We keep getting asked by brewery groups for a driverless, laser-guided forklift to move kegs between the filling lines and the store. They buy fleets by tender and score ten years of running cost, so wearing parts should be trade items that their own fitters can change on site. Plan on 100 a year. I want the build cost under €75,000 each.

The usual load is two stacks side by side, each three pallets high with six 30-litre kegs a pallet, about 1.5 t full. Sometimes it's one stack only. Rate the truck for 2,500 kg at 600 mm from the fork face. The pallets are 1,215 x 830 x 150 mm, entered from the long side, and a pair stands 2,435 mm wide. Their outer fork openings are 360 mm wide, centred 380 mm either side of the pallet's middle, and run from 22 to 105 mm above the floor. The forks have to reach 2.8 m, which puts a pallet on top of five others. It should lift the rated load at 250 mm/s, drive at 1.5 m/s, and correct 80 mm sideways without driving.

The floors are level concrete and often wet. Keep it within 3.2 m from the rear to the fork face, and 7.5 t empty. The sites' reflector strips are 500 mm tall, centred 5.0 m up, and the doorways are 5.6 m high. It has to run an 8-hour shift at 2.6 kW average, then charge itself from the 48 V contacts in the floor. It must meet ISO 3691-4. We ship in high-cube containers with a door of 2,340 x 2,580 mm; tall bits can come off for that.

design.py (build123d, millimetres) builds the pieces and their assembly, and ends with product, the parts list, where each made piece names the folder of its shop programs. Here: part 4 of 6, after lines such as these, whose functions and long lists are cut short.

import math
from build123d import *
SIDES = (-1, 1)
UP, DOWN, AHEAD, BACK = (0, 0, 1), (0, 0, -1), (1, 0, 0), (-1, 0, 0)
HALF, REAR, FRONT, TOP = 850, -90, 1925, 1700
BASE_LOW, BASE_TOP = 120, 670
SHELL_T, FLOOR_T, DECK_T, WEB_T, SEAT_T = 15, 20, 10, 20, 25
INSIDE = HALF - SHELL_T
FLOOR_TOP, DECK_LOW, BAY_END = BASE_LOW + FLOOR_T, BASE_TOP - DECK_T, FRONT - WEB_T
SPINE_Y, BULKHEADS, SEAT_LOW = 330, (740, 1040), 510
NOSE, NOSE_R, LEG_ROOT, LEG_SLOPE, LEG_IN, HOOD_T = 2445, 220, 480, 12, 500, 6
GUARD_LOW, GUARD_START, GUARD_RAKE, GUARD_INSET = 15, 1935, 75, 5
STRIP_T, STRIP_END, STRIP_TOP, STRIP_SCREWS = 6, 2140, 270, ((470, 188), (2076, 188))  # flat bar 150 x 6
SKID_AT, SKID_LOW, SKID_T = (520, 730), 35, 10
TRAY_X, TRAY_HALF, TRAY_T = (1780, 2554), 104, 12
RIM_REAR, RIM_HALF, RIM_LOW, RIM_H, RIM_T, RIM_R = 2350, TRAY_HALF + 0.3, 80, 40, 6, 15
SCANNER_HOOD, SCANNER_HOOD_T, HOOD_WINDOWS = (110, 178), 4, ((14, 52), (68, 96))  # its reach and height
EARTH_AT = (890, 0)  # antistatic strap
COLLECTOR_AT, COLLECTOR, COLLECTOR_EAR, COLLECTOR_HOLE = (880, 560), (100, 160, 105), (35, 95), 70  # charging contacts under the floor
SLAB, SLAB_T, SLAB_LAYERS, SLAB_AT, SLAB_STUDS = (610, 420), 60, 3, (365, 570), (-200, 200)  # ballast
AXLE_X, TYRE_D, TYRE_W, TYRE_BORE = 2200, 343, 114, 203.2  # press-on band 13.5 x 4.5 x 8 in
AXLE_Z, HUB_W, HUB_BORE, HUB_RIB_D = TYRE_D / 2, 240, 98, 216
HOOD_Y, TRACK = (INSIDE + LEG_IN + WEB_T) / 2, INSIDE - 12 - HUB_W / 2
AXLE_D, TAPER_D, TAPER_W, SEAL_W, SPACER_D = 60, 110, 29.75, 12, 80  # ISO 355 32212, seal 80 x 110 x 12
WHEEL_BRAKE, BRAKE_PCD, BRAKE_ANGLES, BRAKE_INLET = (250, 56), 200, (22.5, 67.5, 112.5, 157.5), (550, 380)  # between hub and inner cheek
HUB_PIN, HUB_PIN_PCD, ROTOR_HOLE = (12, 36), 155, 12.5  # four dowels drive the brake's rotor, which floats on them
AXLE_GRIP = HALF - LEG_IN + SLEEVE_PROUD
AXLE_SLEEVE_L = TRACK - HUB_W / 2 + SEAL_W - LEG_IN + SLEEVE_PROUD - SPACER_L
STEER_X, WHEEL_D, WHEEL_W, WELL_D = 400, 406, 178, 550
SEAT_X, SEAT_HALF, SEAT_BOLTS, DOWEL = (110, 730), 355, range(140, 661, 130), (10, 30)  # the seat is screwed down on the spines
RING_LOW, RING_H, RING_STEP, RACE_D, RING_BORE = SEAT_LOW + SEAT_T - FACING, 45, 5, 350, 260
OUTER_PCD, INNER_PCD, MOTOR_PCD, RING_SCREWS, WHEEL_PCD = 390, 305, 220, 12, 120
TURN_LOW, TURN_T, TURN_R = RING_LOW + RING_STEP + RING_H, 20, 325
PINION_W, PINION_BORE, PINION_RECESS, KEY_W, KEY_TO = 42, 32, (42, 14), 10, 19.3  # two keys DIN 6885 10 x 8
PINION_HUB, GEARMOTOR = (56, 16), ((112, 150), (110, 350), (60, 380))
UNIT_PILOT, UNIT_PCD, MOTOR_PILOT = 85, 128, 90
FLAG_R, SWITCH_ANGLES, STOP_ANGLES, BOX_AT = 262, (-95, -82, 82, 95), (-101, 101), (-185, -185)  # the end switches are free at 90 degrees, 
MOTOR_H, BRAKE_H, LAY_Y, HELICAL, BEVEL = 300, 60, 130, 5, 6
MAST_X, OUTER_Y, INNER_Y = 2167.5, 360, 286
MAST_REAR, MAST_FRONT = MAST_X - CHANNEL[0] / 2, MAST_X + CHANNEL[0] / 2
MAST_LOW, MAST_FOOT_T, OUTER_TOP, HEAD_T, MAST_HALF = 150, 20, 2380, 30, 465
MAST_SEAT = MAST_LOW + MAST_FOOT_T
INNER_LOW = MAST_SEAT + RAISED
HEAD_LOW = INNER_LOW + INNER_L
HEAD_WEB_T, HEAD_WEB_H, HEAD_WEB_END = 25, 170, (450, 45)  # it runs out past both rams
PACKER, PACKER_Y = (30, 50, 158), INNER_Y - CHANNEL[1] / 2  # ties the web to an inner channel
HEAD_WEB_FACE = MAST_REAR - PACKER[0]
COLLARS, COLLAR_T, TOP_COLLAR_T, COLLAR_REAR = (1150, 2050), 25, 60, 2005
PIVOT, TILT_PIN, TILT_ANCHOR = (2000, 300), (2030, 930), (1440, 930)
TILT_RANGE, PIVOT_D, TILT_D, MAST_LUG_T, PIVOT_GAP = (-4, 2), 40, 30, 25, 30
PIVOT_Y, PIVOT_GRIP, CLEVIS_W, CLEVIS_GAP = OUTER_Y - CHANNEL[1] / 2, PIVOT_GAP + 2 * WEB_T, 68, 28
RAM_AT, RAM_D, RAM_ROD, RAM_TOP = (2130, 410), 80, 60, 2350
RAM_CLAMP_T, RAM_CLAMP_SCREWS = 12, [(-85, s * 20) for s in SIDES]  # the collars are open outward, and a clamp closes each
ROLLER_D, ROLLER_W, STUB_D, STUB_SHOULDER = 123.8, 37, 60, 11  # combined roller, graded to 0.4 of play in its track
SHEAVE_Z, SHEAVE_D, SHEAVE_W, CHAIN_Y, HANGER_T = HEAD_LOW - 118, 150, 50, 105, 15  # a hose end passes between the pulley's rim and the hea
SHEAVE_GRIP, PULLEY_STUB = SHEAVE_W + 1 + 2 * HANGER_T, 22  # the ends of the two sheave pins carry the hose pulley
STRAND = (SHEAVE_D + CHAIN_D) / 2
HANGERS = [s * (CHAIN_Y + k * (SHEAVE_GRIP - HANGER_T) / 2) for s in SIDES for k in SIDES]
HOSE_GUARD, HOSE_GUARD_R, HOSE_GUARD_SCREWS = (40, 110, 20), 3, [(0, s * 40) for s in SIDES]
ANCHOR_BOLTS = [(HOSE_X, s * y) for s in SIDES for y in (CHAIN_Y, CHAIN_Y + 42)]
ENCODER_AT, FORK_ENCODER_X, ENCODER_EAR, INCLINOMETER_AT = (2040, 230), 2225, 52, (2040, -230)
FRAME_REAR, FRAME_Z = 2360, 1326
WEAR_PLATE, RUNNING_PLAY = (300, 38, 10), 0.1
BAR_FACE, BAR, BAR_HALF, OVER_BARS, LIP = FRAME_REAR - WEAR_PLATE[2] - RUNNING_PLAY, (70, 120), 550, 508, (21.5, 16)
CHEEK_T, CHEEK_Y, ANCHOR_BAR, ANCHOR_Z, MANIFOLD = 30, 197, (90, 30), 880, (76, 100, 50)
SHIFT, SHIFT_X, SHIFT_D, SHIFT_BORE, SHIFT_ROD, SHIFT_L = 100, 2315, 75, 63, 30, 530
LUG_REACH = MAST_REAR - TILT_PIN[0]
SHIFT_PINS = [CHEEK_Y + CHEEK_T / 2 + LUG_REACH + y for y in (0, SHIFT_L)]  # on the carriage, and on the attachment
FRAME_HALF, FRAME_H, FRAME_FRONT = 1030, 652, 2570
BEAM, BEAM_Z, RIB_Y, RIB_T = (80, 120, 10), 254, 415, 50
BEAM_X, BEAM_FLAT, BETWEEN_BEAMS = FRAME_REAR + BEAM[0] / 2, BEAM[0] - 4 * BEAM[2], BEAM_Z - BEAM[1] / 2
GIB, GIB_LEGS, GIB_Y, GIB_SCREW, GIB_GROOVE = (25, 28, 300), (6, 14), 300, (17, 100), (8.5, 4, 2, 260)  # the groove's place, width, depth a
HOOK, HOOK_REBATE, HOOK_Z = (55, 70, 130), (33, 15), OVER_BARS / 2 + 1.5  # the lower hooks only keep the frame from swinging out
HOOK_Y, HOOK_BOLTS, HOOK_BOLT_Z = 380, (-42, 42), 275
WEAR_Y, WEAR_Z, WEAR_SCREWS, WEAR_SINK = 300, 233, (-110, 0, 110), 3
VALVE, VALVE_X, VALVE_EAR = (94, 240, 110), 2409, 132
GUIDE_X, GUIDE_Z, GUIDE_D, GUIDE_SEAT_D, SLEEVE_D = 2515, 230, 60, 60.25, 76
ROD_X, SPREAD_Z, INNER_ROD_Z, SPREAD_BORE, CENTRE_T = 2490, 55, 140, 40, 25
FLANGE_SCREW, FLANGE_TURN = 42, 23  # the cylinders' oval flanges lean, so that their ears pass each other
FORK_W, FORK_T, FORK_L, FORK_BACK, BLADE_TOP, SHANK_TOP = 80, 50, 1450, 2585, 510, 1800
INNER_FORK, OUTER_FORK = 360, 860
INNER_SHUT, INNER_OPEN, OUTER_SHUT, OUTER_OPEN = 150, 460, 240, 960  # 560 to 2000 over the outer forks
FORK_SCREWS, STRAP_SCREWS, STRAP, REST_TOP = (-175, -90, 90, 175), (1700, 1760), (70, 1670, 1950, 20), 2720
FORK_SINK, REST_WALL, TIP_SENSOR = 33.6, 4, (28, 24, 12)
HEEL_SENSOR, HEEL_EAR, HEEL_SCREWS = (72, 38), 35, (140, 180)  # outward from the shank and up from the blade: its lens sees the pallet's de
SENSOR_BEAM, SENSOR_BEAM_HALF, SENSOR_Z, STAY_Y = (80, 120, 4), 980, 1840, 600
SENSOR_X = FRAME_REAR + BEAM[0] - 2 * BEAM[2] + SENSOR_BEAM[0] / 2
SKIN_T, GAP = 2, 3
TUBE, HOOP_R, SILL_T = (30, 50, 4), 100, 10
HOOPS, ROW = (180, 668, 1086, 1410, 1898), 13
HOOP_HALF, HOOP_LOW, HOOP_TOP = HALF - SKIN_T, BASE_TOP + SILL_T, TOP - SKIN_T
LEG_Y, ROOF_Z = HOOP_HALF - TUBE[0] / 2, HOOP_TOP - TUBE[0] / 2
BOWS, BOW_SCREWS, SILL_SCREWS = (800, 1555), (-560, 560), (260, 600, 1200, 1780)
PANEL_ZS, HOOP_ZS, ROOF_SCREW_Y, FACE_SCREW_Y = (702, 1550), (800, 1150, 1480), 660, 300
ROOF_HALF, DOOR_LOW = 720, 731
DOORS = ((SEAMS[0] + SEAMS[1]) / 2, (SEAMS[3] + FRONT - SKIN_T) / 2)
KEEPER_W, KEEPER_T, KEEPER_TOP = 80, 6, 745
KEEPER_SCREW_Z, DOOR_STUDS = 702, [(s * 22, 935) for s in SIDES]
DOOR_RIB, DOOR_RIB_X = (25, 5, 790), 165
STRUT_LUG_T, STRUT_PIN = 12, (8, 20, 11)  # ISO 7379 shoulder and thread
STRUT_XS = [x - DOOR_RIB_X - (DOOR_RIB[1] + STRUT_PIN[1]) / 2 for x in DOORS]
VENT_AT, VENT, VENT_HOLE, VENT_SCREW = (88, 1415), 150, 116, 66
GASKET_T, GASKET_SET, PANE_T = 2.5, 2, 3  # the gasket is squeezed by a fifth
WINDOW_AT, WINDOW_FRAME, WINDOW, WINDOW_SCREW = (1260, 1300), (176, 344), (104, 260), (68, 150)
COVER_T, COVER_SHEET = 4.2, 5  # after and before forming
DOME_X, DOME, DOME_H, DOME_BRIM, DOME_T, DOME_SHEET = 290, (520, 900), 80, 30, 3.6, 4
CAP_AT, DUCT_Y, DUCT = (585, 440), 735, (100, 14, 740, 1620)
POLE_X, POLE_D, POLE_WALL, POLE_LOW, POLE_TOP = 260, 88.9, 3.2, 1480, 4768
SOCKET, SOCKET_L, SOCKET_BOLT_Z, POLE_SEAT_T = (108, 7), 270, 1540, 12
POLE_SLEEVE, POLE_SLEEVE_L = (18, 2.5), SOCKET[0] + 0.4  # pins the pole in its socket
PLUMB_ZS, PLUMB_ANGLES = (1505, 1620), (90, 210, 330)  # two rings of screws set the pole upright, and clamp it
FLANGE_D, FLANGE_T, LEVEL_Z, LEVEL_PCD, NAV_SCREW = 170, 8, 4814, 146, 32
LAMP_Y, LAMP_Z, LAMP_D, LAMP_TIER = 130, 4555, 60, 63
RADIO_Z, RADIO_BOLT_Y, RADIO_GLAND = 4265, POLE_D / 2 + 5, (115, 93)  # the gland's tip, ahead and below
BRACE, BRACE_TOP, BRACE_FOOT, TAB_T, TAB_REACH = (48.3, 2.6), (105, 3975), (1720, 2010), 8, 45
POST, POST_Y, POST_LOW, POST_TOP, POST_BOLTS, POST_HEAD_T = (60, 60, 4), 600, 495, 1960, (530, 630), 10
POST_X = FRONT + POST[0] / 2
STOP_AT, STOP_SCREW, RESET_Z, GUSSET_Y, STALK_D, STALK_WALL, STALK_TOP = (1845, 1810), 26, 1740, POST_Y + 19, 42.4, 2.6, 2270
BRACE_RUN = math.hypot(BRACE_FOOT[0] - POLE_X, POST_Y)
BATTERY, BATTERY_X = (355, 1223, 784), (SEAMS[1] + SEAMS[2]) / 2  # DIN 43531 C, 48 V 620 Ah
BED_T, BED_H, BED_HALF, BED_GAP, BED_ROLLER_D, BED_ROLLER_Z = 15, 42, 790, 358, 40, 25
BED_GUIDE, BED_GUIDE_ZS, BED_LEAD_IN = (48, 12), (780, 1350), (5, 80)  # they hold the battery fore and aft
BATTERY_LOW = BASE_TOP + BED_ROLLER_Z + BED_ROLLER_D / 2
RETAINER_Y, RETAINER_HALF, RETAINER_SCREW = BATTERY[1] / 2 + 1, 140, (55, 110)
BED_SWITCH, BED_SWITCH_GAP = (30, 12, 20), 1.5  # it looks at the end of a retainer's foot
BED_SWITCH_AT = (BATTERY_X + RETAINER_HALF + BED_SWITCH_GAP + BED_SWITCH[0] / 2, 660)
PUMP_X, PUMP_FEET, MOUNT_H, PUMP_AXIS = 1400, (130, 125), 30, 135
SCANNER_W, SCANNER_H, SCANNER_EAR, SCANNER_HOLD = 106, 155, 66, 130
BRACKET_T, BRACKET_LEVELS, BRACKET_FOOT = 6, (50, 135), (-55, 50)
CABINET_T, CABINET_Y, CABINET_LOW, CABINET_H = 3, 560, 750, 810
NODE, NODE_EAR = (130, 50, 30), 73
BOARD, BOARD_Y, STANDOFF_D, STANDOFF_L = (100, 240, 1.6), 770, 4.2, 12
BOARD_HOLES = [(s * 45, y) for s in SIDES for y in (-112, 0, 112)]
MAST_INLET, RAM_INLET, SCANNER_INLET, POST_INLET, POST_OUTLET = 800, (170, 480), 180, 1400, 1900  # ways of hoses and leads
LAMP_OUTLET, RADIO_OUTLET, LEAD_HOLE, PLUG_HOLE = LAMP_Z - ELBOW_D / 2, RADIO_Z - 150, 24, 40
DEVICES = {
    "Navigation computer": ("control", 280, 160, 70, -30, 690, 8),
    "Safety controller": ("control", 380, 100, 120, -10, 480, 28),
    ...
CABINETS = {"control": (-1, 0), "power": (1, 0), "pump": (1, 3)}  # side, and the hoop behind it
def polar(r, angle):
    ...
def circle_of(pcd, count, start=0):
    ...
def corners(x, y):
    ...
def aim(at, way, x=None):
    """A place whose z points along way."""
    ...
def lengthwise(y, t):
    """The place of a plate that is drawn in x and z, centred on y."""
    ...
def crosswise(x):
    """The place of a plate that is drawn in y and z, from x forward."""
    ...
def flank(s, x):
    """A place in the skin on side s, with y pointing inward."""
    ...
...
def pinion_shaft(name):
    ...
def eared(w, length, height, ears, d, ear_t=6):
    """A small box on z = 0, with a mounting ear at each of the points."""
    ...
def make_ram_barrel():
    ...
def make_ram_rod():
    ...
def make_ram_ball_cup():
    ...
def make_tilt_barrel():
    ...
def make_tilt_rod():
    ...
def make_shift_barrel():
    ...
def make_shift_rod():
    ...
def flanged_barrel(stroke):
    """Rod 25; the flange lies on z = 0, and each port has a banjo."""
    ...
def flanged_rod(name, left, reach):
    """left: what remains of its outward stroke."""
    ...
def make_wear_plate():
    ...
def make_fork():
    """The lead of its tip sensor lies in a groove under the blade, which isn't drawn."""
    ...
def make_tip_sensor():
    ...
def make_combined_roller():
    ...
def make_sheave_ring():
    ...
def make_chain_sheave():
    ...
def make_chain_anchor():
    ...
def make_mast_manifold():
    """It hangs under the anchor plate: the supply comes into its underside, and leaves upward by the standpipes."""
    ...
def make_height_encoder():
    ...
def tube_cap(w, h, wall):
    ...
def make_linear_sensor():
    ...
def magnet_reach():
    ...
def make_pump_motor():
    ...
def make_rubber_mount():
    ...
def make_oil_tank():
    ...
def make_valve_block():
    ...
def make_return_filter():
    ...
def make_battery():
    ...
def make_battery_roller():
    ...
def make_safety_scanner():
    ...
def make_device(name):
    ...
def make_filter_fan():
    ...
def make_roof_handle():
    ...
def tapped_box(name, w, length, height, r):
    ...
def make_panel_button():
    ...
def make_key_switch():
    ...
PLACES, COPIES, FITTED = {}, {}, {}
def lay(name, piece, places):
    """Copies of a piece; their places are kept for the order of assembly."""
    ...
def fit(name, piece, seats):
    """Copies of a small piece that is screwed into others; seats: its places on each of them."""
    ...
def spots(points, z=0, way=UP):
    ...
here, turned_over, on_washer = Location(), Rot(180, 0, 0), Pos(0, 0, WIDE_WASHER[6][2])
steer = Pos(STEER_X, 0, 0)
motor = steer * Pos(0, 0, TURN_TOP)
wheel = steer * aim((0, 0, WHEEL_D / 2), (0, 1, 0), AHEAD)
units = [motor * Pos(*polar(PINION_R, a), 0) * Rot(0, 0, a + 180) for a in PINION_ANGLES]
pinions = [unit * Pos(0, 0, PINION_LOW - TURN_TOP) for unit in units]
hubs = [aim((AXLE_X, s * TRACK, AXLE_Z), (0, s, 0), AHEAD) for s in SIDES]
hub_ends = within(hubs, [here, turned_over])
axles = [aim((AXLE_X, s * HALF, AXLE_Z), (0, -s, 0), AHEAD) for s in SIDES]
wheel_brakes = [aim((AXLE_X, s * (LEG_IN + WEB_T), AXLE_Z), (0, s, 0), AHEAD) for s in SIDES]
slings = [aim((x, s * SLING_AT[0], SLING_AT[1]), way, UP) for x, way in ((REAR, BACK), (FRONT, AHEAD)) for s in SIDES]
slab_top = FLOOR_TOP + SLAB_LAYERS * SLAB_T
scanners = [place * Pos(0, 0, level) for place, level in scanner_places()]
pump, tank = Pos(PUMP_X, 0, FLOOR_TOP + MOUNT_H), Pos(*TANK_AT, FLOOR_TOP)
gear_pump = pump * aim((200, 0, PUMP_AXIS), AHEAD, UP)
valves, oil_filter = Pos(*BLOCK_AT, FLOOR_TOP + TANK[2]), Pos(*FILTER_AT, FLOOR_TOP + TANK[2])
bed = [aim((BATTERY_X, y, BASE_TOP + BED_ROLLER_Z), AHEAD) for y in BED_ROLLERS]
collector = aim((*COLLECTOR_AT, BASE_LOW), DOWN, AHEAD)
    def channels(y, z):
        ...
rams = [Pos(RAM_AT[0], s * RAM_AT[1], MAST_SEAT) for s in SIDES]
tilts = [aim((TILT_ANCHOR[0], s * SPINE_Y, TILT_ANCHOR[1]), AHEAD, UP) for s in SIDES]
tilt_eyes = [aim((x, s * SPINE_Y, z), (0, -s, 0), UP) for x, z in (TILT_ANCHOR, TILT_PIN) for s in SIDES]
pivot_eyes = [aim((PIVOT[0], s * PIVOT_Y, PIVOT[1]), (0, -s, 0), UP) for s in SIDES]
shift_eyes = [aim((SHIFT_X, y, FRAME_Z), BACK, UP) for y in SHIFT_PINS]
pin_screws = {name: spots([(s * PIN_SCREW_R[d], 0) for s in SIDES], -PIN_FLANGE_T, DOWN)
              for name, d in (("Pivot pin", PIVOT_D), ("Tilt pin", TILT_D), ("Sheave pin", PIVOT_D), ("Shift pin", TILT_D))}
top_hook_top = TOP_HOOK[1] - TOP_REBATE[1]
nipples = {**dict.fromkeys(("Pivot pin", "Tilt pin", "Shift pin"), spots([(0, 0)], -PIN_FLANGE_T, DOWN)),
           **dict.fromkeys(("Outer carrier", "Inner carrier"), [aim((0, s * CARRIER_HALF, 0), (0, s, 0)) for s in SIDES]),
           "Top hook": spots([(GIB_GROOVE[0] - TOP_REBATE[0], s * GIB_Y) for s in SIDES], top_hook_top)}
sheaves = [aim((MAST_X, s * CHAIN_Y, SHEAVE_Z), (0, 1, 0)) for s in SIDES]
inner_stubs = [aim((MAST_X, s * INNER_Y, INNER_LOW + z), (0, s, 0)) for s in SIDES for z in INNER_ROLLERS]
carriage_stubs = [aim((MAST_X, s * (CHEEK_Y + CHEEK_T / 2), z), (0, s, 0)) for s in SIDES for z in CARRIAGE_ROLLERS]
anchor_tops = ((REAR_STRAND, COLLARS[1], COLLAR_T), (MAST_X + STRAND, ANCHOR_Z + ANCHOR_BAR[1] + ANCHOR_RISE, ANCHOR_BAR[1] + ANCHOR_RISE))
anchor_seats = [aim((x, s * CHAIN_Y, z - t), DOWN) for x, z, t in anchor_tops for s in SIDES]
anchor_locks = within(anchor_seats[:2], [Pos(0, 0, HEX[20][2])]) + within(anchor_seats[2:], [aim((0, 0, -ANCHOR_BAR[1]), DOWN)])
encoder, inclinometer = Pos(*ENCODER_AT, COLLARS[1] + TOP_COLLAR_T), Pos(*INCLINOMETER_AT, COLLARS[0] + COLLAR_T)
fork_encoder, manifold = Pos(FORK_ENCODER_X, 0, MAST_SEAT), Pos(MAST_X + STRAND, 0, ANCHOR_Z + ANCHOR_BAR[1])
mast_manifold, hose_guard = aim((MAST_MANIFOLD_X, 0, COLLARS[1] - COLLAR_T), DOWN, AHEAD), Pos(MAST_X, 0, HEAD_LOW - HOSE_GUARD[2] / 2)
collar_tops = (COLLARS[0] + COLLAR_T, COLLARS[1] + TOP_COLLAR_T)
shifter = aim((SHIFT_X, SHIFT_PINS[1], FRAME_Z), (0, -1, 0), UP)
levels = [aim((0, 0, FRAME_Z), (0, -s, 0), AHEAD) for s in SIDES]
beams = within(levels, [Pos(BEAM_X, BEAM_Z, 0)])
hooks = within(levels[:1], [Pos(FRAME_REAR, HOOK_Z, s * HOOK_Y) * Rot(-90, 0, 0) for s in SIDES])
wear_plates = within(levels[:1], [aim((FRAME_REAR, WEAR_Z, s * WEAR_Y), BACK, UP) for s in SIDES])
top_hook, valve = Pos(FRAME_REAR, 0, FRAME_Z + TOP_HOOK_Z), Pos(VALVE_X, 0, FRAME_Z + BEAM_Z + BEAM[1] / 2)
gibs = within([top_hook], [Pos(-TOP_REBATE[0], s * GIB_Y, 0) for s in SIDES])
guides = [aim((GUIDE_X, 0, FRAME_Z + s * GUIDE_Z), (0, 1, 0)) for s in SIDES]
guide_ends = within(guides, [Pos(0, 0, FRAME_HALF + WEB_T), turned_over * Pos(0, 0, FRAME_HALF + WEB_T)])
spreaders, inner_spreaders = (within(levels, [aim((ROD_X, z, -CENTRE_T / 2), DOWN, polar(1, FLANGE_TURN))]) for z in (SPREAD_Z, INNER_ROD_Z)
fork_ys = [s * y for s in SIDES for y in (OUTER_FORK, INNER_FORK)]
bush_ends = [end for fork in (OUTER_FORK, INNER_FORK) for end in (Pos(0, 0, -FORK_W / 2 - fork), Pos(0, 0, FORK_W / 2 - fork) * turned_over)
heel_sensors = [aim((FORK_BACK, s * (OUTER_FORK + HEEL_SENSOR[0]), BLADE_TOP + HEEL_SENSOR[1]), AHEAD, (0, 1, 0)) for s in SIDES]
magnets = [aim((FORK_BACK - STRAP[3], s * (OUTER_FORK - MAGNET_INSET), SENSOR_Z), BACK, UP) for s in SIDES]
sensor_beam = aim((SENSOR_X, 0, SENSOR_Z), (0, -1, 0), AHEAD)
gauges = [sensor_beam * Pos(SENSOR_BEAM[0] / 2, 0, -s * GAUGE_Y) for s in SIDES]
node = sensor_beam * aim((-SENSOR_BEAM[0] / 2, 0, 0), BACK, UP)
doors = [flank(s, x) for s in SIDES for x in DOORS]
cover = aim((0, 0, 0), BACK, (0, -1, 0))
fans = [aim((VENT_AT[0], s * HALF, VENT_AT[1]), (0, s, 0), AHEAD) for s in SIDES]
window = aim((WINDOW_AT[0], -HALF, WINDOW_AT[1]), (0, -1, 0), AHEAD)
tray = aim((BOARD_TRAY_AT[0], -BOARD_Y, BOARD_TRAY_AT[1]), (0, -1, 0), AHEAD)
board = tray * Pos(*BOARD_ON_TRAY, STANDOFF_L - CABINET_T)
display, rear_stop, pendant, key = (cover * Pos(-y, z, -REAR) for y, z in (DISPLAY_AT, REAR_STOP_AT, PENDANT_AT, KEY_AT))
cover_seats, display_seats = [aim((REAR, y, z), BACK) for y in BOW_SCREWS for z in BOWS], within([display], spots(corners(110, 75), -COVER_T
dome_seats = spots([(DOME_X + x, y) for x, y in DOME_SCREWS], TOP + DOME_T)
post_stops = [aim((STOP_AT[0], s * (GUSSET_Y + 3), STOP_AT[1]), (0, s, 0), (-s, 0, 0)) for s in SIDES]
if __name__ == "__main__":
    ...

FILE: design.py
    stop_seats = [place * aim((s * STOP_SCREW, 0, -t), DOWN) for place, t in zip([*post_stops, rear_stop], (6, 6, COVER_T)) for s in SIDES]
    resets = [place * Pos(0, RESET_Z - STOP_AT[1], 0) for place in post_stops]
    curtains = [Pos(POST_X - 75, s * POST_Y, STALK_TOP + 4) for s in SIDES]
    lamps = [Pos(POLE_X, s * LAMP_Y, LAMP_Z) for s in SIDES]
    elbows = [aim((POLE_X, s * POLE_D / 2, LAMP_OUTLET), (0, s, 0), UP) for s in SIDES]
    radio, navigator = Pos(POLE_X, 0, RADIO_Z), Pos(POLE_X, 0, LEVEL_Z + FLANGE_T)
    pole_ends = [aim((POLE_X + s * POLE_SLEEVE_L / 2, 0, SOCKET_BOLT_Z), (s, 0, 0)) for s in SIDES]
    plumb_ways = [Pos(POLE_X, 0, z) * Rot(0, 0, a) * aim((0, 0, 0), AHEAD) for z in PLUMB_ZS for a in PLUMB_ANGLES]
    level_studs = [(POLE_X + x, y) for x, y in circle_of(LEVEL_PCD, 3)]
    brace_eyes = (BRACE_TOP, (BRACE_RUN, BRACE_FOOT[1]))
    brace_slope = math.degrees(math.atan2(BRACE_FOOT[1] - BRACE_TOP[1], BRACE_RUN - BRACE_TOP[0]))
    braces = [brace_plane(s, TAB_T) * Pos(*BRACE_TOP) * Rot(0, 0, brace_slope) for s in SIDES]
    brace_bolts = [brace_plane(s, 1.5 * TAB_T) * aim((*eye, 0), (0, 0, -s)) for s in SIDES for eye in brace_eyes]

    def skin_spots(points, sides=SIDES):
        return [aim((x, s * HALF, z), (0, s, 0)) for s in sides for x, z in points]

    def cabinet_spots(s, hoop, zs):
        return [aim((HOOPS[hoop + (k < 0)] + k * (TUBE[1] / 2 + CABINET_T), s * LEG_Y, z), (k, 0, 0)) for k in SIDES for z in zs]

    assembly = Compound(children=[
        *lay("Floor plate", make_floor_plate(), [Pos(0, 0, BASE_LOW)]),  # Floor plate
        *lay("Rear plate", make_rear_plate(), [Pos(0, 0, BASE_LOW)]),  # Rear plate
        *lay("Side plate", make_side_plate(), [lengthwise(s * (HALF - SHELL_T / 2), SHELL_T) for s in SIDES]),  # Side plate
        *lay("Front plate", make_front_plate(), [crosswise(BAY_END)]),  # Front plate
        *lay("Lifting boss", make_lifting_boss(), slings),  # Lifting boss
        *lay("Lifting eye", make_lifting_eye(), slings[:2]),  # Lifting eye
        *lay("Lifting plug", make_lifting_plug(), slings[2:]),  # Lifting plug
        *lay("Spine", make_spine(), [lengthwise(s * SPINE_Y, WEB_T) for s in SIDES]),  # Spine
        *lay("Bulkhead", make_bulkhead(), [crosswise(x) for x in BULKHEADS]),  # Bulkhead
        *lay("Drive seat", make_drive_seat(), [Pos(STEER_X, 0, SEAT_LOW)]),  # Drive seat
        *lay("Seat screw", cap_screw(10, 45), within([steer], spots(SEAT_HOLES, SEAT_LOW + SEAT_T))),  # Seat screw
        *lay("Steering flag", make_steering_flag(), [Pos(STEER_X + FLAG_R, 0, SEAT_LOW + SEAT_T)]),  # Steering flag
        *lay("Deck", make_deck(), [Pos(0, 0, DECK_LOW)]),  # Deck
        *lay("Battery rail", make_battery_rail(), [crosswise(BATTERY_X + s * (BED_GAP + BED_T) / 2 - BED_T / 2) * Pos(0, BASE_TOP) for s in SIDES]),  # Battery rail
        *lay("Inner cheek", make_inner_cheek(), [lengthwise(s * (LEG_IN + WEB_T / 2), WEB_T) for s in SIDES]),  # Inner cheek
        *lay("Outer cheek", make_outer_cheek(), PLACES["Side plate"]),  # Outer cheek
        *lay("Wheel hood", make_wheel_hood(), [lengthwise(s * HOOD_Y, INSIDE - LEG_IN - WEB_T) for s in SIDES]),  # Wheel hood
        *lay("Toe guard", make_toe_guard(), [lengthwise(s * y, HOOD_T) for s in SIDES for y in (HALF - GUARD_INSET - HOOD_T / 2, LEG_IN + GUARD_INSET + HOOD_T / 2)]),  # Toe guard
        *lay("Toe plate", make_toe_plate(), [crosswise(NOSE - GUARD_INSET - HOOD_T) * Pos(s * (HALF + LEG_IN) / 2, 0) for s in SIDES]),  # Toe plate
        *lay("Pivot lug", make_pivot_lug(), [lengthwise(s * PIVOT_Y + k * (PIVOT_GRIP - WEB_T) / 2, WEB_T) * Pos(*PIVOT) for s in SIDES for k in SIDES]),  # Pivot lug
        *lay("Scanner tray", make_scanner_tray(), [Pos(0, 0, BASE_LOW - TRAY_T)]),  # Scanner tray
        *lay("Tray rim", make_tray_rim(), [Pos(0, 0, RIM_LOW)]),  # Tray rim
        *lay("Skid post", make_skid_post(), [Pos(SKID_AT[0], s * SKID_AT[1], SKID_LOW + SKID_T) for s in SIDES]),  # Skid post
        *lay("Skid", make_skid(), [Pos(SKID_AT[0], s * SKID_AT[1], SKID_LOW) for s in SIDES]),  # Skid
        *lay("Side strip", make_side_strip(), [lengthwise(s * (HALF + STRIP_T / 2), STRIP_T) for s in SIDES]),  # Side strip
        *lay("Strip screw", button_screw(10, 16), within(skin_spots(STRIP_SCREWS), [Pos(0, 0, STRIP_T)])),  # Strip screw
        *lay("Earth screw", cap_screw(8, 16), spots([EARTH_AT], BASE_LOW, DOWN)),  # Earth screw
        *lay("Charging collector", eared(*COLLECTOR, corners(*COLLECTOR_EAR), 8, 10), [collector]),  # Charging collector
        *lay("Collector screw", cap_screw(8, 20), within([collector], spots(corners(*COLLECTOR_EAR), 10))),  # Collector screw
        *lay("Ballast slab", make_ballast_slab(), [Pos(SLAB_AT[0], s * SLAB_AT[1], FLOOR_TOP + k * SLAB_T) for k in range(SLAB_LAYERS) for s in SIDES]),  # Ballast slab
        *lay("Ballast stud", stud(20, slab_top + 30 - BASE_LOW), spots(SLAB_HOLES, slab_top + 30)),  # Ballast stud
        *lay("Ballast washer", ring(*WIDE_WASHER[20]), spots(SLAB_HOLES, slab_top)),  # Ballast washer
        *lay("Ballast nut", nut(20), spots(SLAB_HOLES, slab_top + WIDE_WASHER[20][2])),  # Ballast nut
        *lay("Wheel hub", make_wheel_hub(), hubs),  # Wheel hub
        *lay("Load tyre", make_tyre(), within(hub_ends, [Pos(0, 0, (HUB_W - TYRE_W) / 2)])),  # Load tyre
        *lay("Taper bearing cup", make_taper_cup(), within(hub_ends, [Pos(0, 0, HUB_W / 2 - SEAL_W - TAPER_W)])),  # Taper bearing cup
        *lay("Taper bearing cone", make_taper_cone(), PLACES["Taper bearing cup"]),  # Taper bearing cone
        *lay("Hub seal", ring(SPACER_D, TAPER_D, SEAL_W), within(hub_ends, [Pos(0, 0, HUB_W / 2 - SEAL_W + 0.5)])),  # Hub seal
        *lay("Axle spacer", make_axle_spacer(), within(hubs, [Pos(0, 0, HUB_W / 2 - SEAL_W), turned_over * Pos(0, 0, HUB_W / 2 - SEAL_W + AXLE_SLEEVE_L)])),  # Axle spacer
        *lay("Axle sleeve", make_axle_sleeve(), within(hub_ends[1::2], [Pos(0, 0, HUB_W / 2 - SEAL_W)])),  # Axle sleeve
        *lay("Axle pin", make_axle_pin(), axles),  # Axle pin
        *lay("Axle nut", make_axle_nut(), within(axles, [Pos(0, 0, AXLE_GRIP)])),  # Axle nut
        *lay("Hub pin", dowel(*HUB_PIN), within(hubs, spots(circle_of(HUB_PIN_PCD, 4), -(HUB_W + HUB_PIN[1]) / 2))),  # Hub pin
        *lay("Wheel brake stator", make_wheel_brake_stator(), wheel_brakes),  # Wheel brake stator
        *lay("Wheel brake rotor", make_wheel_brake_rotor(), wheel_brakes),  # Wheel brake rotor
        *lay("Wheel brake screw", hex_bolt(10, 35), [aim((AXLE_X + x, s * LEG_IN, AXLE_Z + z), (0, -s, 0)) for s in SIDES for x, z in WHEEL_BRAKE_HOLES]),  # Wheel brake screw
        *lay("Brake cable bush", cable_bush(PLUG_HOLE, WEB_T), [aim((FRONT, s * BRAKE_INLET[0], BRAKE_INLET[1]), AHEAD) for s in SIDES]),  # Brake cable bush
        *lay("Slewing outer ring", make_slewing_outer_ring(), [steer * Pos(0, 0, RING_LOW)]),  # Slewing outer ring
        *lay("Slewing inner ring", make_slewing_inner_ring(), [steer * Pos(0, 0, RING_LOW + RING_STEP)]),  # Slewing inner ring
        *lay("Outer ring screw", cap_screw(12, 50), within([steer], spots(circle_of(OUTER_PCD, RING_SCREWS, 15), SEAT_LOW, DOWN))),  # Outer ring screw
        *lay("Turning plate", make_turning_plate(), [steer * Pos(0, 0, TURN_LOW)]),  # Turning plate
        *lay("Inner ring screw", cap_screw(12, 45), within([motor], spots(circle_of(INNER_PCD, RING_SCREWS, 15)))),  # Inner ring screw
        *lay("Ring dowel", dowel(*DOWEL), within([steer], spots(circle_of(OUTER_PCD, 2), RING_LOW - DOWEL[1] / 2) + spots(circle_of(INNER_PCD, 2), TURN_LOW - DOWEL[1] / 2))),  # Ring dowel
        *lay("Gearbox case", make_gearbox_case(), [steer]),  # Gearbox case
        *lay("Gearbox screw", sunk_screw(10, 45), within([motor], spots(circle_of(MOTOR_PCD, 6, 30)))),  # Gearbox screw
        *lay("Gearbox input", make_gearbox_input(), [steer * Rot(0, 0, 90)]),  # Gearbox input
        *lay("Gearbox layshaft", make_gearbox_layshaft(), [steer * Pos(0, LAY_Y, 0) * Rot(0, 0, -90)]),  # Gearbox layshaft
        *lay("Gearbox output", make_gearbox_output(), [wheel]),  # Gearbox output
        *lay("Drive wheel", make_drive_wheel(), [wheel]),  # Drive wheel
        *lay("Wheel bolt", hex_bolt(16, 40), within([wheel], spots(circle_of(WHEEL_PCD, 6), 40, DOWN))),  # Wheel bolt
        *lay("Traction stator", make_traction_stator(), [motor]),  # Traction stator
        *lay("Traction rotor", make_traction_rotor(), [motor * Rot(0, 0, 90)]),  # Traction rotor
        *lay("Motor screw", cap_screw(10, 30), within([motor], spots(circle_of(MOTOR_PCD, 6), 15))),  # Motor screw
        *lay("Traction brake", make_traction_brake(), [motor * Pos(0, 0, MOTOR_H)]),  # Traction brake
        *lay("Brake screw", cap_screw(8, 75), within([motor], spots(circle_of(160, 3), MOTOR_H + BRAKE_H))),  # Brake screw
        *lay("Traction encoder", make_traction_encoder(), [motor * Pos(0, 0, MOTOR_H + BRAKE_H)]),  # Traction encoder
        *lay("Encoder screw", cap_screw(5, 12), within([motor], spots([(s * 43, 0) for s in SIDES], MOTOR_H + BRAKE_H + 5))),  # Encoder screw
        *lay("Steering gearmotor", pinion_unit(GEARMOTOR), units[:1]),  # Steering gearmotor
        *lay("Steering output shaft", pinion_shaft("Steering output shaft"), units[:1]),  # Steering output shaft
        *lay("Steering encoder", pinion_unit(((70, 60), (58, 125))), units[1:]),  # Steering encoder
        *lay("Feedback shaft", pinion_shaft("Feedback shaft"), units[1:]),  # Feedback shaft
        *lay("Unit screw", cap_screw(8, 30), within(units, spots(circle_of(UNIT_PCD, 4, 45), 12))),  # Unit screw
        *lay("Steering pinion", make_steering_pinion(), pinions),  # Steering pinion
        *lay("Pinion washer", ring(*WIDE_WASHER[12]), within(pinions, spots([(0, 0)], PINION_RECESS[1], DOWN))),  # Pinion washer
        *lay("Pinion screw", hex_bolt(12, 25), within(PLACES["Pinion washer"], [Pos(0, 0, WIDE_WASHER[12][2])])),  # Pinion screw
        *lay("Steering limit switch", stud(12, 55), within([steer], spots([polar(FLAG_R, a) for a in SWITCH_ANGLES], TURN_LOW + 53.5))),  # Steering limit switch
        *lay("Switch nut", nut(12, 6), within([motor], spots([polar(FLAG_R, a) for a in SWITCH_ANGLES]))),  # Switch nut
        *lay("Steering stop screw", cap_screw(16, 20), within([steer], spots([polar(FLAG_R, a) for a in STOP_ANGLES], TURN_LOW, DOWN))),  # Steering stop screw
        *lay("Switch junction box", eared(74, 40, 28, [(s * 45, 0) for s in SIDES], 5), [motor * Pos(*BOX_AT)]),  # Switch junction box
        *lay("Junction screw", cap_screw(5, 16), within(PLACES["Switch junction box"], spots([(s * 45, 0) for s in SIDES], 6))),  # Junction screw
        *lay("Scanner bracket", make_scanner_bracket(), [place for place, _ in scanner_places()]),  # Scanner bracket
        *lay("Bracket screw", cap_screw(8, 16), within(PLACES["Scanner bracket"], spots([(BRACKET_FOOT[0], s * BRACKET_FOOT[1]) for s in SIDES], BRACKET_T))),  # Bracket screw
        *lay("Safety scanner", make_safety_scanner(), scanners),  # Safety scanner
        *lay("Safety scanner window", turned([(0, 0), (48, 0), (36, -46), (40, -46), (40, -55), (0, -55)]), within(scanners, [Pos(SCANNER_W / 2, 0, 55 - SCANNER_HOLD)])),  # Safety scanner window
        *lay("Scanner screw", cap_screw(6, 16), within(scanners, [aim((8, s * SCANNER_EAR, 0), AHEAD) for s in SIDES])),  # Scanner screw
        *lay("Scanner hood", make_scanner_hood(), PLACES["Scanner bracket"][:1]),  # Scanner hood
        *lay("Hood screw", cap_screw(6, 12), within(PLACES["Scanner hood"], [aim((-BRACKET_T - SCANNER_HOOD_T, s * SCANNER_EAR, BRACKET_LEVELS[0]), BACK) for s in SIDES])),  # Hood screw
        *lay("Scanner cable bush", cable_bush(PLUG_HOLE, WEB_T), [aim((FRONT, 0, SCANNER_INLET), AHEAD)]),  # Scanner cable bush
        *lay("Rubber mount", make_rubber_mount(), spots(PUMP_HOLES, FLOOR_TOP)),  # Rubber mount
        *lay("Pump motor", make_pump_motor(), [pump]),  # Pump motor
        *lay("Mount nut", nut(10), spots(PUMP_HOLES, FLOOR_TOP + MOUNT_H + 12)),  # Mount nut
        *lay("Gear pump", eared(100, 96, 130, [(0, s * 62) for s in SIDES], 10, 14), [gear_pump]),  # Gear pump
        *lay("Pump screw", cap_screw(10, 30), within([gear_pump], spots([(0, s * 62) for s in SIDES], 14))),  # Pump screw
        *lay("Oil tank", make_oil_tank(), [tank]),  # Oil tank
        *lay("Tank screw", cap_screw(10, 20), spots(TANK_HOLES, FLOOR_TOP + 4)),  # Tank screw
        *lay("Valve block", make_valve_block(), [valves]),  # Valve block
        *lay("Return filter", make_return_filter(), [oil_filter]),  # Return filter
        *lay("Valve screw", cap_screw(8, 20), within([valves], spots(corners(110, 68), 10)) + within([oil_filter], spots([(s * 56, 0) for s in SIDES], 10))),  # Valve screw
        *lay("Battery roller", make_battery_roller(), bed),  # Battery roller
        *lay("Roller screw", hex_bolt(10, 30), within(bed, [aim((0, 0, s * (BED_GAP / 2 + BED_T)), (0, 0, s)) for s in SIDES])),  # Roller screw
        *lay("Battery", make_battery(), [Pos(BATTERY_X, 0, BATTERY_LOW)]),  # Battery
        *lay("Battery retainer", make_battery_retainer(), [Pos(BATTERY_X, s * RETAINER_Y, BASE_TOP) * Rot(0, 0, -90 * s) for s in SIDES]),  # Battery retainer
        *lay("Retainer screw", hex_bolt(10, 20), spots(RETAINER_HOLES, BASE_TOP + BRACKET_T)),  # Retainer screw
        *lay("Retainer switch", eared(*BED_SWITCH, [(0, s * 12.5) for s in SIDES], 5), [Pos(BED_SWITCH_AT[0], s * BED_SWITCH_AT[1], BASE_TOP) for s in SIDES]),  # Retainer switch
        *lay("Switch screw", cap_screw(5, 16), spots(BED_SWITCH_HOLES, BASE_TOP + 6)),  # Switch screw
        *lay("Mast foot", make_mast_foot(), [Pos(0, 0, MAST_LOW)]),  # Mast foot
        *lay("Outer channel", make_outer_channel(), channels(OUTER_Y, MAST_SEAT)),  # Outer channel
        *lay("Middle collar", make_middle_collar(), [Pos(0, 0, COLLARS[0])]),  # Middle collar
        *lay("Top collar", make_top_collar(), [Pos(0, 0, COLLARS[1])]),  # Top collar
        *lay("Anchor plate", make_anchor_plate(), [Pos(0, 0, COLLARS[1] - COLLAR_T)]),  # Anchor plate
        *lay("Anchor bolt", hex_bolt(16, 80), spots(ANCHOR_BOLTS, COLLARS[1] + TOP_COLLAR_T)),  # Anchor bolt
        *lay("Mast manifold", make_mast_manifold(), [mast_manifold]),  # Mast manifold
        *lay("Mast manifold screw", cap_screw(8, 30), within([mast_manifold], spots(MANIFOLD_HOLES, 10))),  # Mast manifold screw
        *lay("Mast lug", make_mast_lug(), [lengthwise(s * PIVOT_Y, MAST_LUG_T) * Pos(*PIVOT) for s in SIDES]),  # Mast lug
        *lay("Pivot bearing", ball_joint(PIVOT_D), pivot_eyes),  # Pivot bearing
        *lay("Tilt lug", make_tilt_lug(), [lengthwise(s * SPINE_Y, WEB_T) * Pos(*TILT_PIN) for s in SIDES]),  # Tilt lug
        *lay("Tilt bearing", ball_joint(TILT_D), tilt_eyes),  # Tilt bearing
        *lay("Pivot pin", make_pivot_pin(), within(pivot_eyes, [Pos(0, 0, -PIVOT_GRIP / 2)])),  # Pivot pin
        *lay("Tilt cylinder barrel", make_tilt_barrel(), tilts),  # Tilt cylinder barrel
        *lay("Tilt cylinder rod", make_tilt_rod(), tilts),  # Tilt cylinder rod
        *lay("Tilt pin", make_tilt_pin(), within(tilt_eyes, [Pos(0, 0, -CLEVIS_W / 2)])),  # Tilt pin
        *lay("Ram barrel", make_ram_barrel(), rams),  # Ram barrel
        *lay("Ram rod", make_ram_rod(), rams),  # Ram rod
        *lay("Ram ball cup", make_ram_ball_cup(), rams),  # Ram ball cup
        *lay("Ram foot screw", hex_bolt(16, 40), within(rams, [aim((0, 0, -MAST_FOOT_T), DOWN)])),  # Ram foot screw
        *lay("Ram head screw", hex_bolt(16, 45), within(rams, [Pos(0, 0, RAM_HEAD + HEAD_T)])),  # Ram head screw
        *lay("Ram clamp", make_ram_clamp(), [aim((RAM_AT[0], s * RAM_AT[1], z + RAM_CLAMP_T / 2), (0, 0, s), AHEAD) for s in SIDES for z in collar_tops]),  # Ram clamp
        *lay("Ram clamp screw", hex_bolt(10, 30), [place for z in collar_tops for place in spots(RAM_CLAMP_HOLES, z + RAM_CLAMP_T)]),  # Ram clamp screw
        *lay("Inner channel", make_inner_channel(), channels(INNER_Y, INNER_LOW)),  # Inner channel
        *lay("Inner tie", make_inner_tie(), [crosswise(MAST_REAR + 2) * Pos(0, INNER_LOW)]),  # Inner tie
        *lay("Mast head", make_mast_head(), [Pos(0, 0, HEAD_LOW)]),  # Mast head
        *lay("Head web", make_head_web(), [crosswise(HEAD_WEB_FACE - HEAD_WEB_T) * Pos(0, HEAD_LOW)]),  # Head web
        *lay("Head packer", make_head_packer(), [Pos(MAST_REAR - PACKER[0] / 2, s * PACKER_Y, HEAD_LOW) for s in SIDES]),  # Head packer
        *lay("Sheave hanger", make_sheave_hanger(), [lengthwise(y, HANGER_T) * Pos(MAST_X, SHEAVE_Z) for y in HANGERS]),  # Sheave hanger
        *lay("Sheave pin", make_sheave_pin(), [aim((MAST_X, s * (CHAIN_Y + SHEAVE_GRIP / 2), SHEAVE_Z), (0, -s, 0), AHEAD) for s in SIDES]),  # Sheave pin
        *lay("Sheave inner ring", make_sheave_ring(), sheaves),  # Sheave inner ring
        *lay("Chain sheave", make_chain_sheave(), sheaves),  # Chain sheave
        *lay("Hose pulley", make_hose_pulley(), [aim((MAST_X, 0, SHEAVE_Z), (0, 1, 0))]),  # Hose pulley
        *lay("Hose guard", make_hose_guard(), [hose_guard]),  # Hose guard
        *lay("Hose guard screw", cap_screw(8, 45), within([hose_guard], spots(HOSE_GUARD_SCREWS, HOSE_GUARD[2] / 2 + HEAD_T))),  # Hose guard screw
        *lay("Roller stub", make_roller_stub(), inner_stubs + carriage_stubs),  # Roller stub

        *lay("Combined roller", make_combined_roller(), within(inner_stubs + carriage_stubs, [Pos(0, 0, STUB_SHOULDER)])),  # Combined roller
        *lay("Chain anchor", make_chain_anchor(), [Pos(x, s * CHAIN_Y, z) for x, z, _ in anchor_tops for s in SIDES]),  # Chain anchor
        *lay("Anchor nut", nut(20), anchor_seats + anchor_locks),  # Anchor nut
        *lay("Height encoder", make_height_encoder(), [encoder]),  # Height encoder
        *lay("Fork height encoder", make_height_encoder(), [fork_encoder]),  # Fork height encoder
        *lay("Tilt inclinometer", eared(44, 56, 30, [(0, s * 38) for s in SIDES], 6), [inclinometer]),  # Tilt inclinometer
        *lay("Mast sensor screw", cap_screw(6, 20), [place * Pos(0, s * y, 6) for place, y in ((encoder, ENCODER_EAR), (inclinometer, 38), (fork_encoder, ENCODER_EAR)) for s in SIDES]),  # Mast sensor screw
        *lay("Carriage cheek", make_carriage_cheek(), [lengthwise(s * CHEEK_Y, CHEEK_T) for s in SIDES]),  # Carriage cheek
        *lay("Carriage bar", make_carriage_bar(), [aim((BAR_FACE, 0, FRAME_Z + s * (OVER_BARS / 2 - BAR[1])), BACK, (0, -s, 0)) for s in SIDES]),  # Carriage bar
        *lay("Anchor bar", make_anchor_bar(), [Pos(MAST_X + STRAND, 0, ANCHOR_Z)]),  # Anchor bar
        *lay("Hose manifold", eared(*MANIFOLD, MANIFOLD_HOLES, 8, 10), [manifold]),  # Hose manifold
        *lay("Manifold screw", cap_screw(8, 30), within([manifold], spots(MANIFOLD_HOLES, 10))),  # Manifold screw
        *lay("Shift lug", make_tilt_lug(), [aim((SHIFT_X - WEB_T / 2, y, FRAME_Z), AHEAD, (0, s, 0)) for s, y in zip(SIDES, SHIFT_PINS)]),  # Shift lug
        *lay("Shift bearing", ball_joint(TILT_D), shift_eyes),  # Shift bearing
        *lay("Shift cylinder barrel", make_shift_barrel(), [shifter]),  # Shift cylinder barrel
        *lay("Shift cylinder rod", make_shift_rod(), [shifter]),  # Shift cylinder rod
        *lay("Shift pin", make_tilt_pin(), within(shift_eyes, [Pos(0, 0, -CLEVIS_W / 2)])),  # Shift pin
        *fit("Pin screw", hex_bolt(8, 20), pin_screws),  # Pin screw
        *lay("Cylinder screw", cap_screw(10, 30), within([*spreaders, *inner_spreaders], spots([(0, s * FLANGE_SCREW) for s in SIDES], 15))),  # Cylinder screw
        *lay("Frame beam", make_frame_beam(), beams[:1]),  # Frame beam
        *lay("Upper beam", make_upper_beam(), beams[1:]),  # Upper beam
        *lay("End plate", make_end_plate(), [lengthwise(s * (FRAME_HALF + WEB_T / 2), WEB_T) * Pos(0, FRAME_Z) for s in SIDES]),  # End plate
        *lay("Centre plate", make_centre_plate(), [lengthwise(0, CENTRE_T) * Pos(0, FRAME_Z)]),  # Centre plate
        *lay("Frame rib", make_frame_rib(), [Pos(BEAM_X, s * RIB_Y, FRAME_Z) for s in SIDES]),  # Frame rib
        *lay("Shift rib", make_shift_rib(), [lengthwise(SHIFT_PINS[1] + LUG_REACH + RIB_T / 2, RIB_T) * Pos(0, FRAME_Z)]),  # Shift rib
        *lay("Guide sleeve", make_guide_sleeve(), guides),  # Guide sleeve
        *lay("Beam stay", make_beam_stay(), [crosswise(SENSOR_X - SENSOR_BEAM[0] / 2 - WEB_T) * Pos(s * STAY_Y, 0) for s in SIDES]),  # Beam stay
        *lay("Carriage hook", make_carriage_hook(), hooks),  # Carriage hook
        *lay("Hook bolt", hex_bolt(16, 120), within(hooks, [aim((BEAM[0], y, HOOK_BOLT_Z - HOOK_Z), AHEAD) for y in HOOK_BOLTS])),  # Hook bolt
        *lay("Beam sleeve", make_beam_sleeve(), within(PLACES["Hook bolt"], [Pos(0, 0, -BEAM[0])])),  # Beam sleeve
        *lay("Top hook", make_top_hook(), [top_hook]),  # Top hook
        *lay("Hook gib", make_hook_gib(), gibs),  # Hook gib
        *lay("Gib screw", cap_screw(8, 50), within(gibs, spots([(GIB_SCREW[0], s * GIB_SCREW[1]) for s in SIDES], top_hook_top))),  # Gib screw
        *lay("Wear plate", make_wear_plate(), wear_plates),  # Wear plate
        *lay("Wear plate screw", sunk_screw(6, 16), within(wear_plates, spots([(x, 0) for x in WEAR_SCREWS], WEAR_PLATE[2] - WEAR_SINK))),  # Wear plate screw
        *lay("Attachment valve", eared(*VALVE, [(0, s * VALVE_EAR) for s in SIDES], 8, 10), [valve]),  # Attachment valve
        *lay("Attachment valve screw", cap_screw(8, 20), within([valve], spots([(0, s * VALVE_EAR) for s in SIDES], 10))),  # Attachment valve screw
        *lay("Guide bar", make_guide_bar(), guides),  # Guide bar
        *lay("Guide cap", make_guide_cap(), guide_ends),  # Guide cap
        *lay("Guide screw", hex_bolt(16, 30), within(guide_ends, [Pos(0, 0, 6)])),  # Guide screw
        *lay("Outer carrier", make_outer_carrier(), within(levels, [Pos(GUIDE_X, 0, -OUTER_FORK)])),  # Outer carrier
        *lay("Inner carrier", make_inner_carrier(), within(levels, [Pos(GUIDE_X, 0, -INNER_FORK)])),  # Inner carrier
        *lay("Carrier bush", make_carrier_bush(), within(levels, [Pos(GUIDE_X, s * GUIDE_Z, 0) * end for end in bush_ends for s in SIDES])),  # Carrier bush
        *fit("Grease nipple", make_grease_nipple(), nipples),  # Grease nipple
        *lay("Spread cylinder barrel", flanged_barrel(OUTER_OPEN - OUTER_SHUT), spreaders),  # Spread cylinder barrel
        *lay("Spread cylinder rod", flanged_rod("Spread cylinder rod", OUTER_OPEN - OUTER_FORK, SPREAD_REACH), spreaders),  # Spread cylinder rod
        *lay("Spread rod screw", cap_screw(16, 100), within(spreaders, [Pos(0, 0, SPREAD_REACH + FORK_W)])),  # Spread rod screw
        *lay("Inner cylinder barrel", flanged_barrel(INNER_OPEN - INNER_SHUT), inner_spreaders),  # Inner cylinder barrel
        *lay("Inner cylinder rod", flanged_rod("Inner cylinder rod", INNER_OPEN - INNER_FORK, INNER_REACH), inner_spreaders),  # Inner cylinder rod
        *lay("Inner rod screw", cap_screw(16, 100), within(inner_spreaders, [Pos(0, 0, INNER_REACH + FORK_W)])),  # Inner rod screw
        *lay("Fork", make_fork(), [lengthwise(y, 0) * Pos(FORK_BACK, BLADE_TOP) for y in fork_ys]),  # Fork
        *lay("Tip sensor", make_tip_sensor(), PLACES["Fork"]),  # Tip sensor
        *lay("Fork screw", sunk_screw(16, 70), [aim((FORK_BACK + FORK_T, y, FRAME_Z + z), AHEAD) for y in fork_ys for z in FORK_SCREWS]),  # Fork screw
        *lay("Backrest bar", make_backrest_bar(), [Pos(FORK_BACK + FORK_T / 2, y, SHANK_TOP) for y in fork_ys]),  # Backrest bar
        *lay("Backrest strap", make_backrest_strap(), [crosswise(FORK_BACK - STRAP[3]) * Pos(y, 0) for y in fork_ys]),  # Backrest strap
        *lay("Strap screw", hex_bolt(12, 40), [aim((FORK_BACK - STRAP[3], y, z), BACK) for y in fork_ys for z in STRAP_SCREWS]),  # Strap screw
        *lay("Backrest cap", tube_cap(FORK_T, FORK_W, REST_WALL), [Pos(FORK_BACK + FORK_T / 2, y, REST_TOP) for y in fork_ys]),  # Backrest cap
        *lay("Sensor bracket", make_sensor_bracket(), [aim((FORK_BACK - BRACKET_T / 2, s * OUTER_FORK, BLADE_TOP), (s, 0, 0), (0, s, 0)) for s in SIDES]),  # Sensor bracket
        *lay("Sensor bracket screw", cap_screw(6, 16), [aim((FORK_BACK - BRACKET_T, s * OUTER_FORK, BLADE_TOP + z), BACK) for s in SIDES for z in HEEL_SCREWS]),  # Sensor bracket screw
        *lay("Pallet sensor", eared(56, 52, 45, [(0, s * HEEL_EAR) for s in SIDES], 6), heel_sensors),  # Pallet sensor
        *lay("Pallet sensor screw", cap_screw(6, 12), within(heel_sensors, spots([(0, s * HEEL_EAR) for s in SIDES], 6))),  # Pallet sensor screw
        *lay("Position magnet", eared(16, 30, magnet_reach(), [(s * 14, 0) for s in SIDES], 5), magnets),  # Position magnet
        *lay("Magnet screw", cap_screw(5, 12), within(magnets, spots([(s * 14, 0) for s in SIDES], 6))),  # Magnet screw
        *lay("Sensor beam", make_sensor_beam(), [sensor_beam]),  # Sensor beam
        *lay("Beam screw", hex_bolt(8, 35), within([sensor_beam], [aim((-SENSOR_BEAM[0] / 2 - WEB_T, k * 30, s * STAY_Y), BACK) for s in SIDES for k in SIDES])),  # Beam screw
        *lay("Beam cap", tube_cap(*SENSOR_BEAM), within([sensor_beam], [Pos(0, 0, SENSOR_BEAM_HALF), turned_over * Pos(0, 0, SENSOR_BEAM_HALF)])),  # Beam cap
        *lay("Linear sensor", make_linear_sensor(), gauges),  # Linear sensor
        *lay("Linear sensor screw", cap_screw(6, 16), within(gauges, [aim((4, 28, s * 300), AHEAD) for s in SIDES])),  # Linear sensor screw
        *lay("Sensor node", eared(*NODE, [(s * NODE_EAR, 0) for s in SIDES], 6), [node]),  # Sensor node
        *lay("Node screw", cap_screw(6, 20), within([node], spots([(s * NODE_EAR, 0) for s in SIDES], 6))),  # Node screw
        *lay("Sill", make_sill(), [Pos(0, s * SILL_Y, BASE_TOP) for s in SIDES]),  # Sill
        *lay("Sill screw", cap_screw(10, 20), spots(SILL_HOLES, HOOP_LOW)),  # Sill screw
        *lay("Hoop", make_hoop(), [crosswise(x) * Pos(0, HOOP_LOW) for x in HOOPS]),  # Hoop
        *lay("Battery guide", make_battery_guide(), [Pos(BATTERY_X + s * BED_GAP / 2, 0, z) * Rot(0, 0, 90 - 90 * s) for s in SIDES for z in BED_GUIDE_ZS]),  # Battery guide
        *lay("Latch keeper", make_latch_keeper(), within(doors, [lengthwise(SKIN_T + KEEPER_T / 2, KEEPER_T)])),  # Latch keeper
        *lay("Strut lug", make_strut_lug(), [flank(s, x - (STRUT_PIN[1] + STRUT_LUG_T) / 2) * crosswise(-STRUT_LUG_T / 2) for s in SIDES for x in STRUT_XS]),  # Strut lug
        *lay("Hinge rail", make_hinge_rail(), [Pos(0, s * (ROOF_HALF - TUBE[1] / 2), ROOF_Z - TUBE[0]) * Rot(90 + 90 * s, 0, 0) for s in SIDES]),  # Hinge rail
        *lay("Rear bow", make_rear_bow(), [aim((frame_ends()[0], 0, z), UP, (0, 1, 0)) for z in BOWS]),  # Rear bow
        *lay("Pole seat", make_pole_seat(), [Pos(0, 0, HOOP_TOP - TUBE[0] - POLE_SEAT_T)]),  # Pole seat
        *lay("Pole socket", make_pole_socket(), [Pos(POLE_X, 0, POLE_LOW)]),  # Pole socket
        *lay("Control cabinet", make_control_cabinet(), [cabinet_place("control")]),  # Control cabinet
        *lay("Power cabinet", make_power_cabinet(), [cabinet_place("power")]),  # Power cabinet
        *lay("Pump cabinet", make_pump_cabinet(), [cabinet_place("pump")]),  # Pump cabinet
        *lay("Board tray", make_board_tray(), [tray]),  # Board tray
        *lay("Cabinet screw", button_screw(6, 16), [p for s, hoop in CABINETS.values() for p in cabinet_spots(s, hoop, HOOP_ZS[::2])] + cabinet_spots(-1, 2, HOOP_ZS[1:])),  # Cabinet screw
        *lay("Navigation computer", make_device("Navigation computer"), [device_place("Navigation computer")]),  # Navigation computer
        *lay("Safety controller", make_device("Safety controller"), [device_place("Safety controller")]),  # Safety controller
        *lay("IO module", make_device("IO module"), [device_place("IO module")]),  # IO module
        *lay("DC converter", make_device("DC converter"), [device_place("DC converter")]),  # DC converter
        *lay("Control fuses", make_device("Control fuses"), [device_place("Control fuses")]),  # Control fuses
        *lay("Brake relay", make_device("Brake relay"), [device_place("Brake relay")]),  # Brake relay
        *lay("Horn", make_device("Horn"), [device_place("Horn")]),  # Horn
        *lay("Traction inverter", make_device("Traction inverter"), [device_place("Traction inverter")]),  # Traction inverter
        *lay("Steering inverter", make_device("Steering inverter"), [device_place("Steering inverter")]),  # Steering inverter
        *lay("Battery socket", make_device("Battery socket"), [device_place("Battery socket")]),  # Battery socket
        *lay("Main fuse", make_device("Main fuse"), [device_place("Main fuse")]),  # Main fuse
        *lay("Main contactor", make_device("Main contactor"), [device_place("Main contactor")]),  # Main contactor
        *lay("Precharge relay", make_device("Precharge relay"), [device_place("Precharge relay")]),  # Precharge relay
        *lay("Branch fuses", make_device("Branch fuses"), [device_place("Branch fuses")]),  # Branch fuses
        *lay("Minus bar", make_device("Minus bar"), [device_place("Minus bar")]),  # Minus bar
        *lay("Charge contactor", make_device("Charge contactor"), [device_place("Charge contactor")]),  # Charge contactor
        *lay("Pump inverter", make_device("Pump inverter"), [device_place("Pump inverter")]),  # Pump inverter
        *lay("Device screw", cap_screw(6, 16), [p for name in DEVICES for p in within([device_place(name)], spots(device_screws(name), 4))]),  # Device screw
        *lay("Board standoff", ring(3, STANDOFF_D, STANDOFF_L), within([board], spots(BOARD_HOLES, -STANDOFF_L))),  # Board standoff
        *lay("Valve driver board", make_valve_driver_board(), [board]),  # Valve driver board
        *lay("Board screw", cap_screw(3, 8), within([board], spots(BOARD_HOLES, BOARD[2]))),  # Board screw
        *lay("Near rear panel", make_near_rear_panel(), [Pos(0, -HALF, 0)]),  # Near rear panel
        *lay("Far rear panel", make_far_rear_panel(), [Pos(0, HALF, 0)]),  # Far rear panel
        *lay("Battery panel", make_battery_panel(), [flank(s, BATTERY_X) for s in SIDES]),  # Battery panel
        *lay("Near front panel", make_near_front_panel(), [Pos(0, -HALF, 0)]),  # Near front panel
        *lay("Far front panel", make_far_front_panel(), [Pos(0, HALF, 0)]),  # Far front panel
        *lay("Rear roof", make_rear_roof(), [Pos(0, 0, HOOP_TOP)]),  # Rear roof
        *lay("Middle roof", make_middle_roof(), [Pos(0, 0, HOOP_TOP)]),  # Middle roof
        *lay("Front roof", make_front_roof(), [Pos(0, 0, HOOP_TOP)]),  # Front roof
        *lay("Side screw", button_screw(6, 16), skin_spots(REAR_PANEL_HOLES + FRONT_SIDE_HOLES)),  # Side screw
        *lay("Keeper screw", button_screw(10, 16), skin_spots([(DOORS[0], KEEPER_SCREW_Z)])),  # Keeper screw
        *lay("Battery panel screw", button_screw(6, 16), skin_spots(BATTERY_PANEL_HOLES)),  # Battery panel screw
        *lay("Roof screw", button_screw(6, 16), spots([(x, s * ROOF_SCREW_Y) for rows in ROOF_ROWS for x in rows for s in SIDES], TOP)),  # Roof screw
        *lay("Front panel", make_front_panel(), [crosswise(FRONT - SKIN_T)]),  # Front panel
        *lay("Front rib", make_front_rib(), [Pos(FRONT, s * DUCT_Y, DUCT[2]) for s in SIDES]),  # Front rib
        *lay("Slot edging", make_slot_edging(), [aim((FRONT, 0, MAST_INLET), AHEAD, (0, 1, 0))]),  # Slot edging
        *lay("Front screw", button_screw(6, 16), [aim((FRONT, y, z), AHEAD) for y, z in FACE_HOLES]),  # Front screw
        *lay("Rear cover", make_rear_cover(), [cover]),  # Rear cover
        *lay("Cover washer", ring(*WIDE_WASHER[6]), cover_seats + display_seats + dome_seats + stop_seats),  # Cover washer
        *lay("Cover screw", button_screw(6, 16), within(cover_seats, [on_washer])),  # Cover screw
        *lay("Display", tapped_box("Display", 300, 220, 40, 14), [display]),  # Display
        *lay("Display screw", button_screw(6, 16), within(display_seats, [on_washer])),  # Display screw
        *lay("Pendant socket", make_panel_button(), [pendant]),  # Pendant socket
        *lay("Key switch", make_key_switch(), [key]),  # Key switch
        *lay("Filter fan", make_filter_fan(), fans),  # Filter fan
        *lay("Fan screw", cap_screw(4, 10), within(fans, spots([(x - VENT_AT[0], z - VENT_AT[1]) for x, z in VENT_HOLES], -SKIN_T, DOWN))),  # Fan screw
        *lay("Window gasket", make_window_gasket(), [window]),  # Window gasket
        *lay("Window frame", make_window_frame(), [window * Pos(0, 0, GASKET_SET + PANE_T)]),  # Window frame
        *lay("Window pane", make_window_pane(), [window * Pos(0, 0, GASKET_SET)]),  # Window pane
        *lay("Window screw", cap_screw(4, 12), within([window], spots(corners(*WINDOW_SCREW), -SKIN_T, DOWN))),  # Window screw
        *lay("Pole dome", make_pole_dome(), [Pos(DOME_X, 0, TOP)]),  # Pole dome
        *lay("Dome screw", button_screw(6, 16), within(dome_seats, [on_washer])),  # Dome screw
        *lay("Roof handle", make_roof_handle(), [Pos(CAP_AT[0], s * CAP_AT[1], TOP) for s in SIDES]),  # Roof handle
        *lay("Handle screw", cap_screw(4, 10), spots(CAP_HOLES, HOOP_TOP, DOWN)),  # Handle screw
        *lay("Door", make_door(), doors),  # Door
        *lay("Door rib", make_door_rib(), within(doors, [crosswise(s * DOOR_RIB_X - DOOR_RIB[1] / 2) for s in SIDES])),  # Door rib
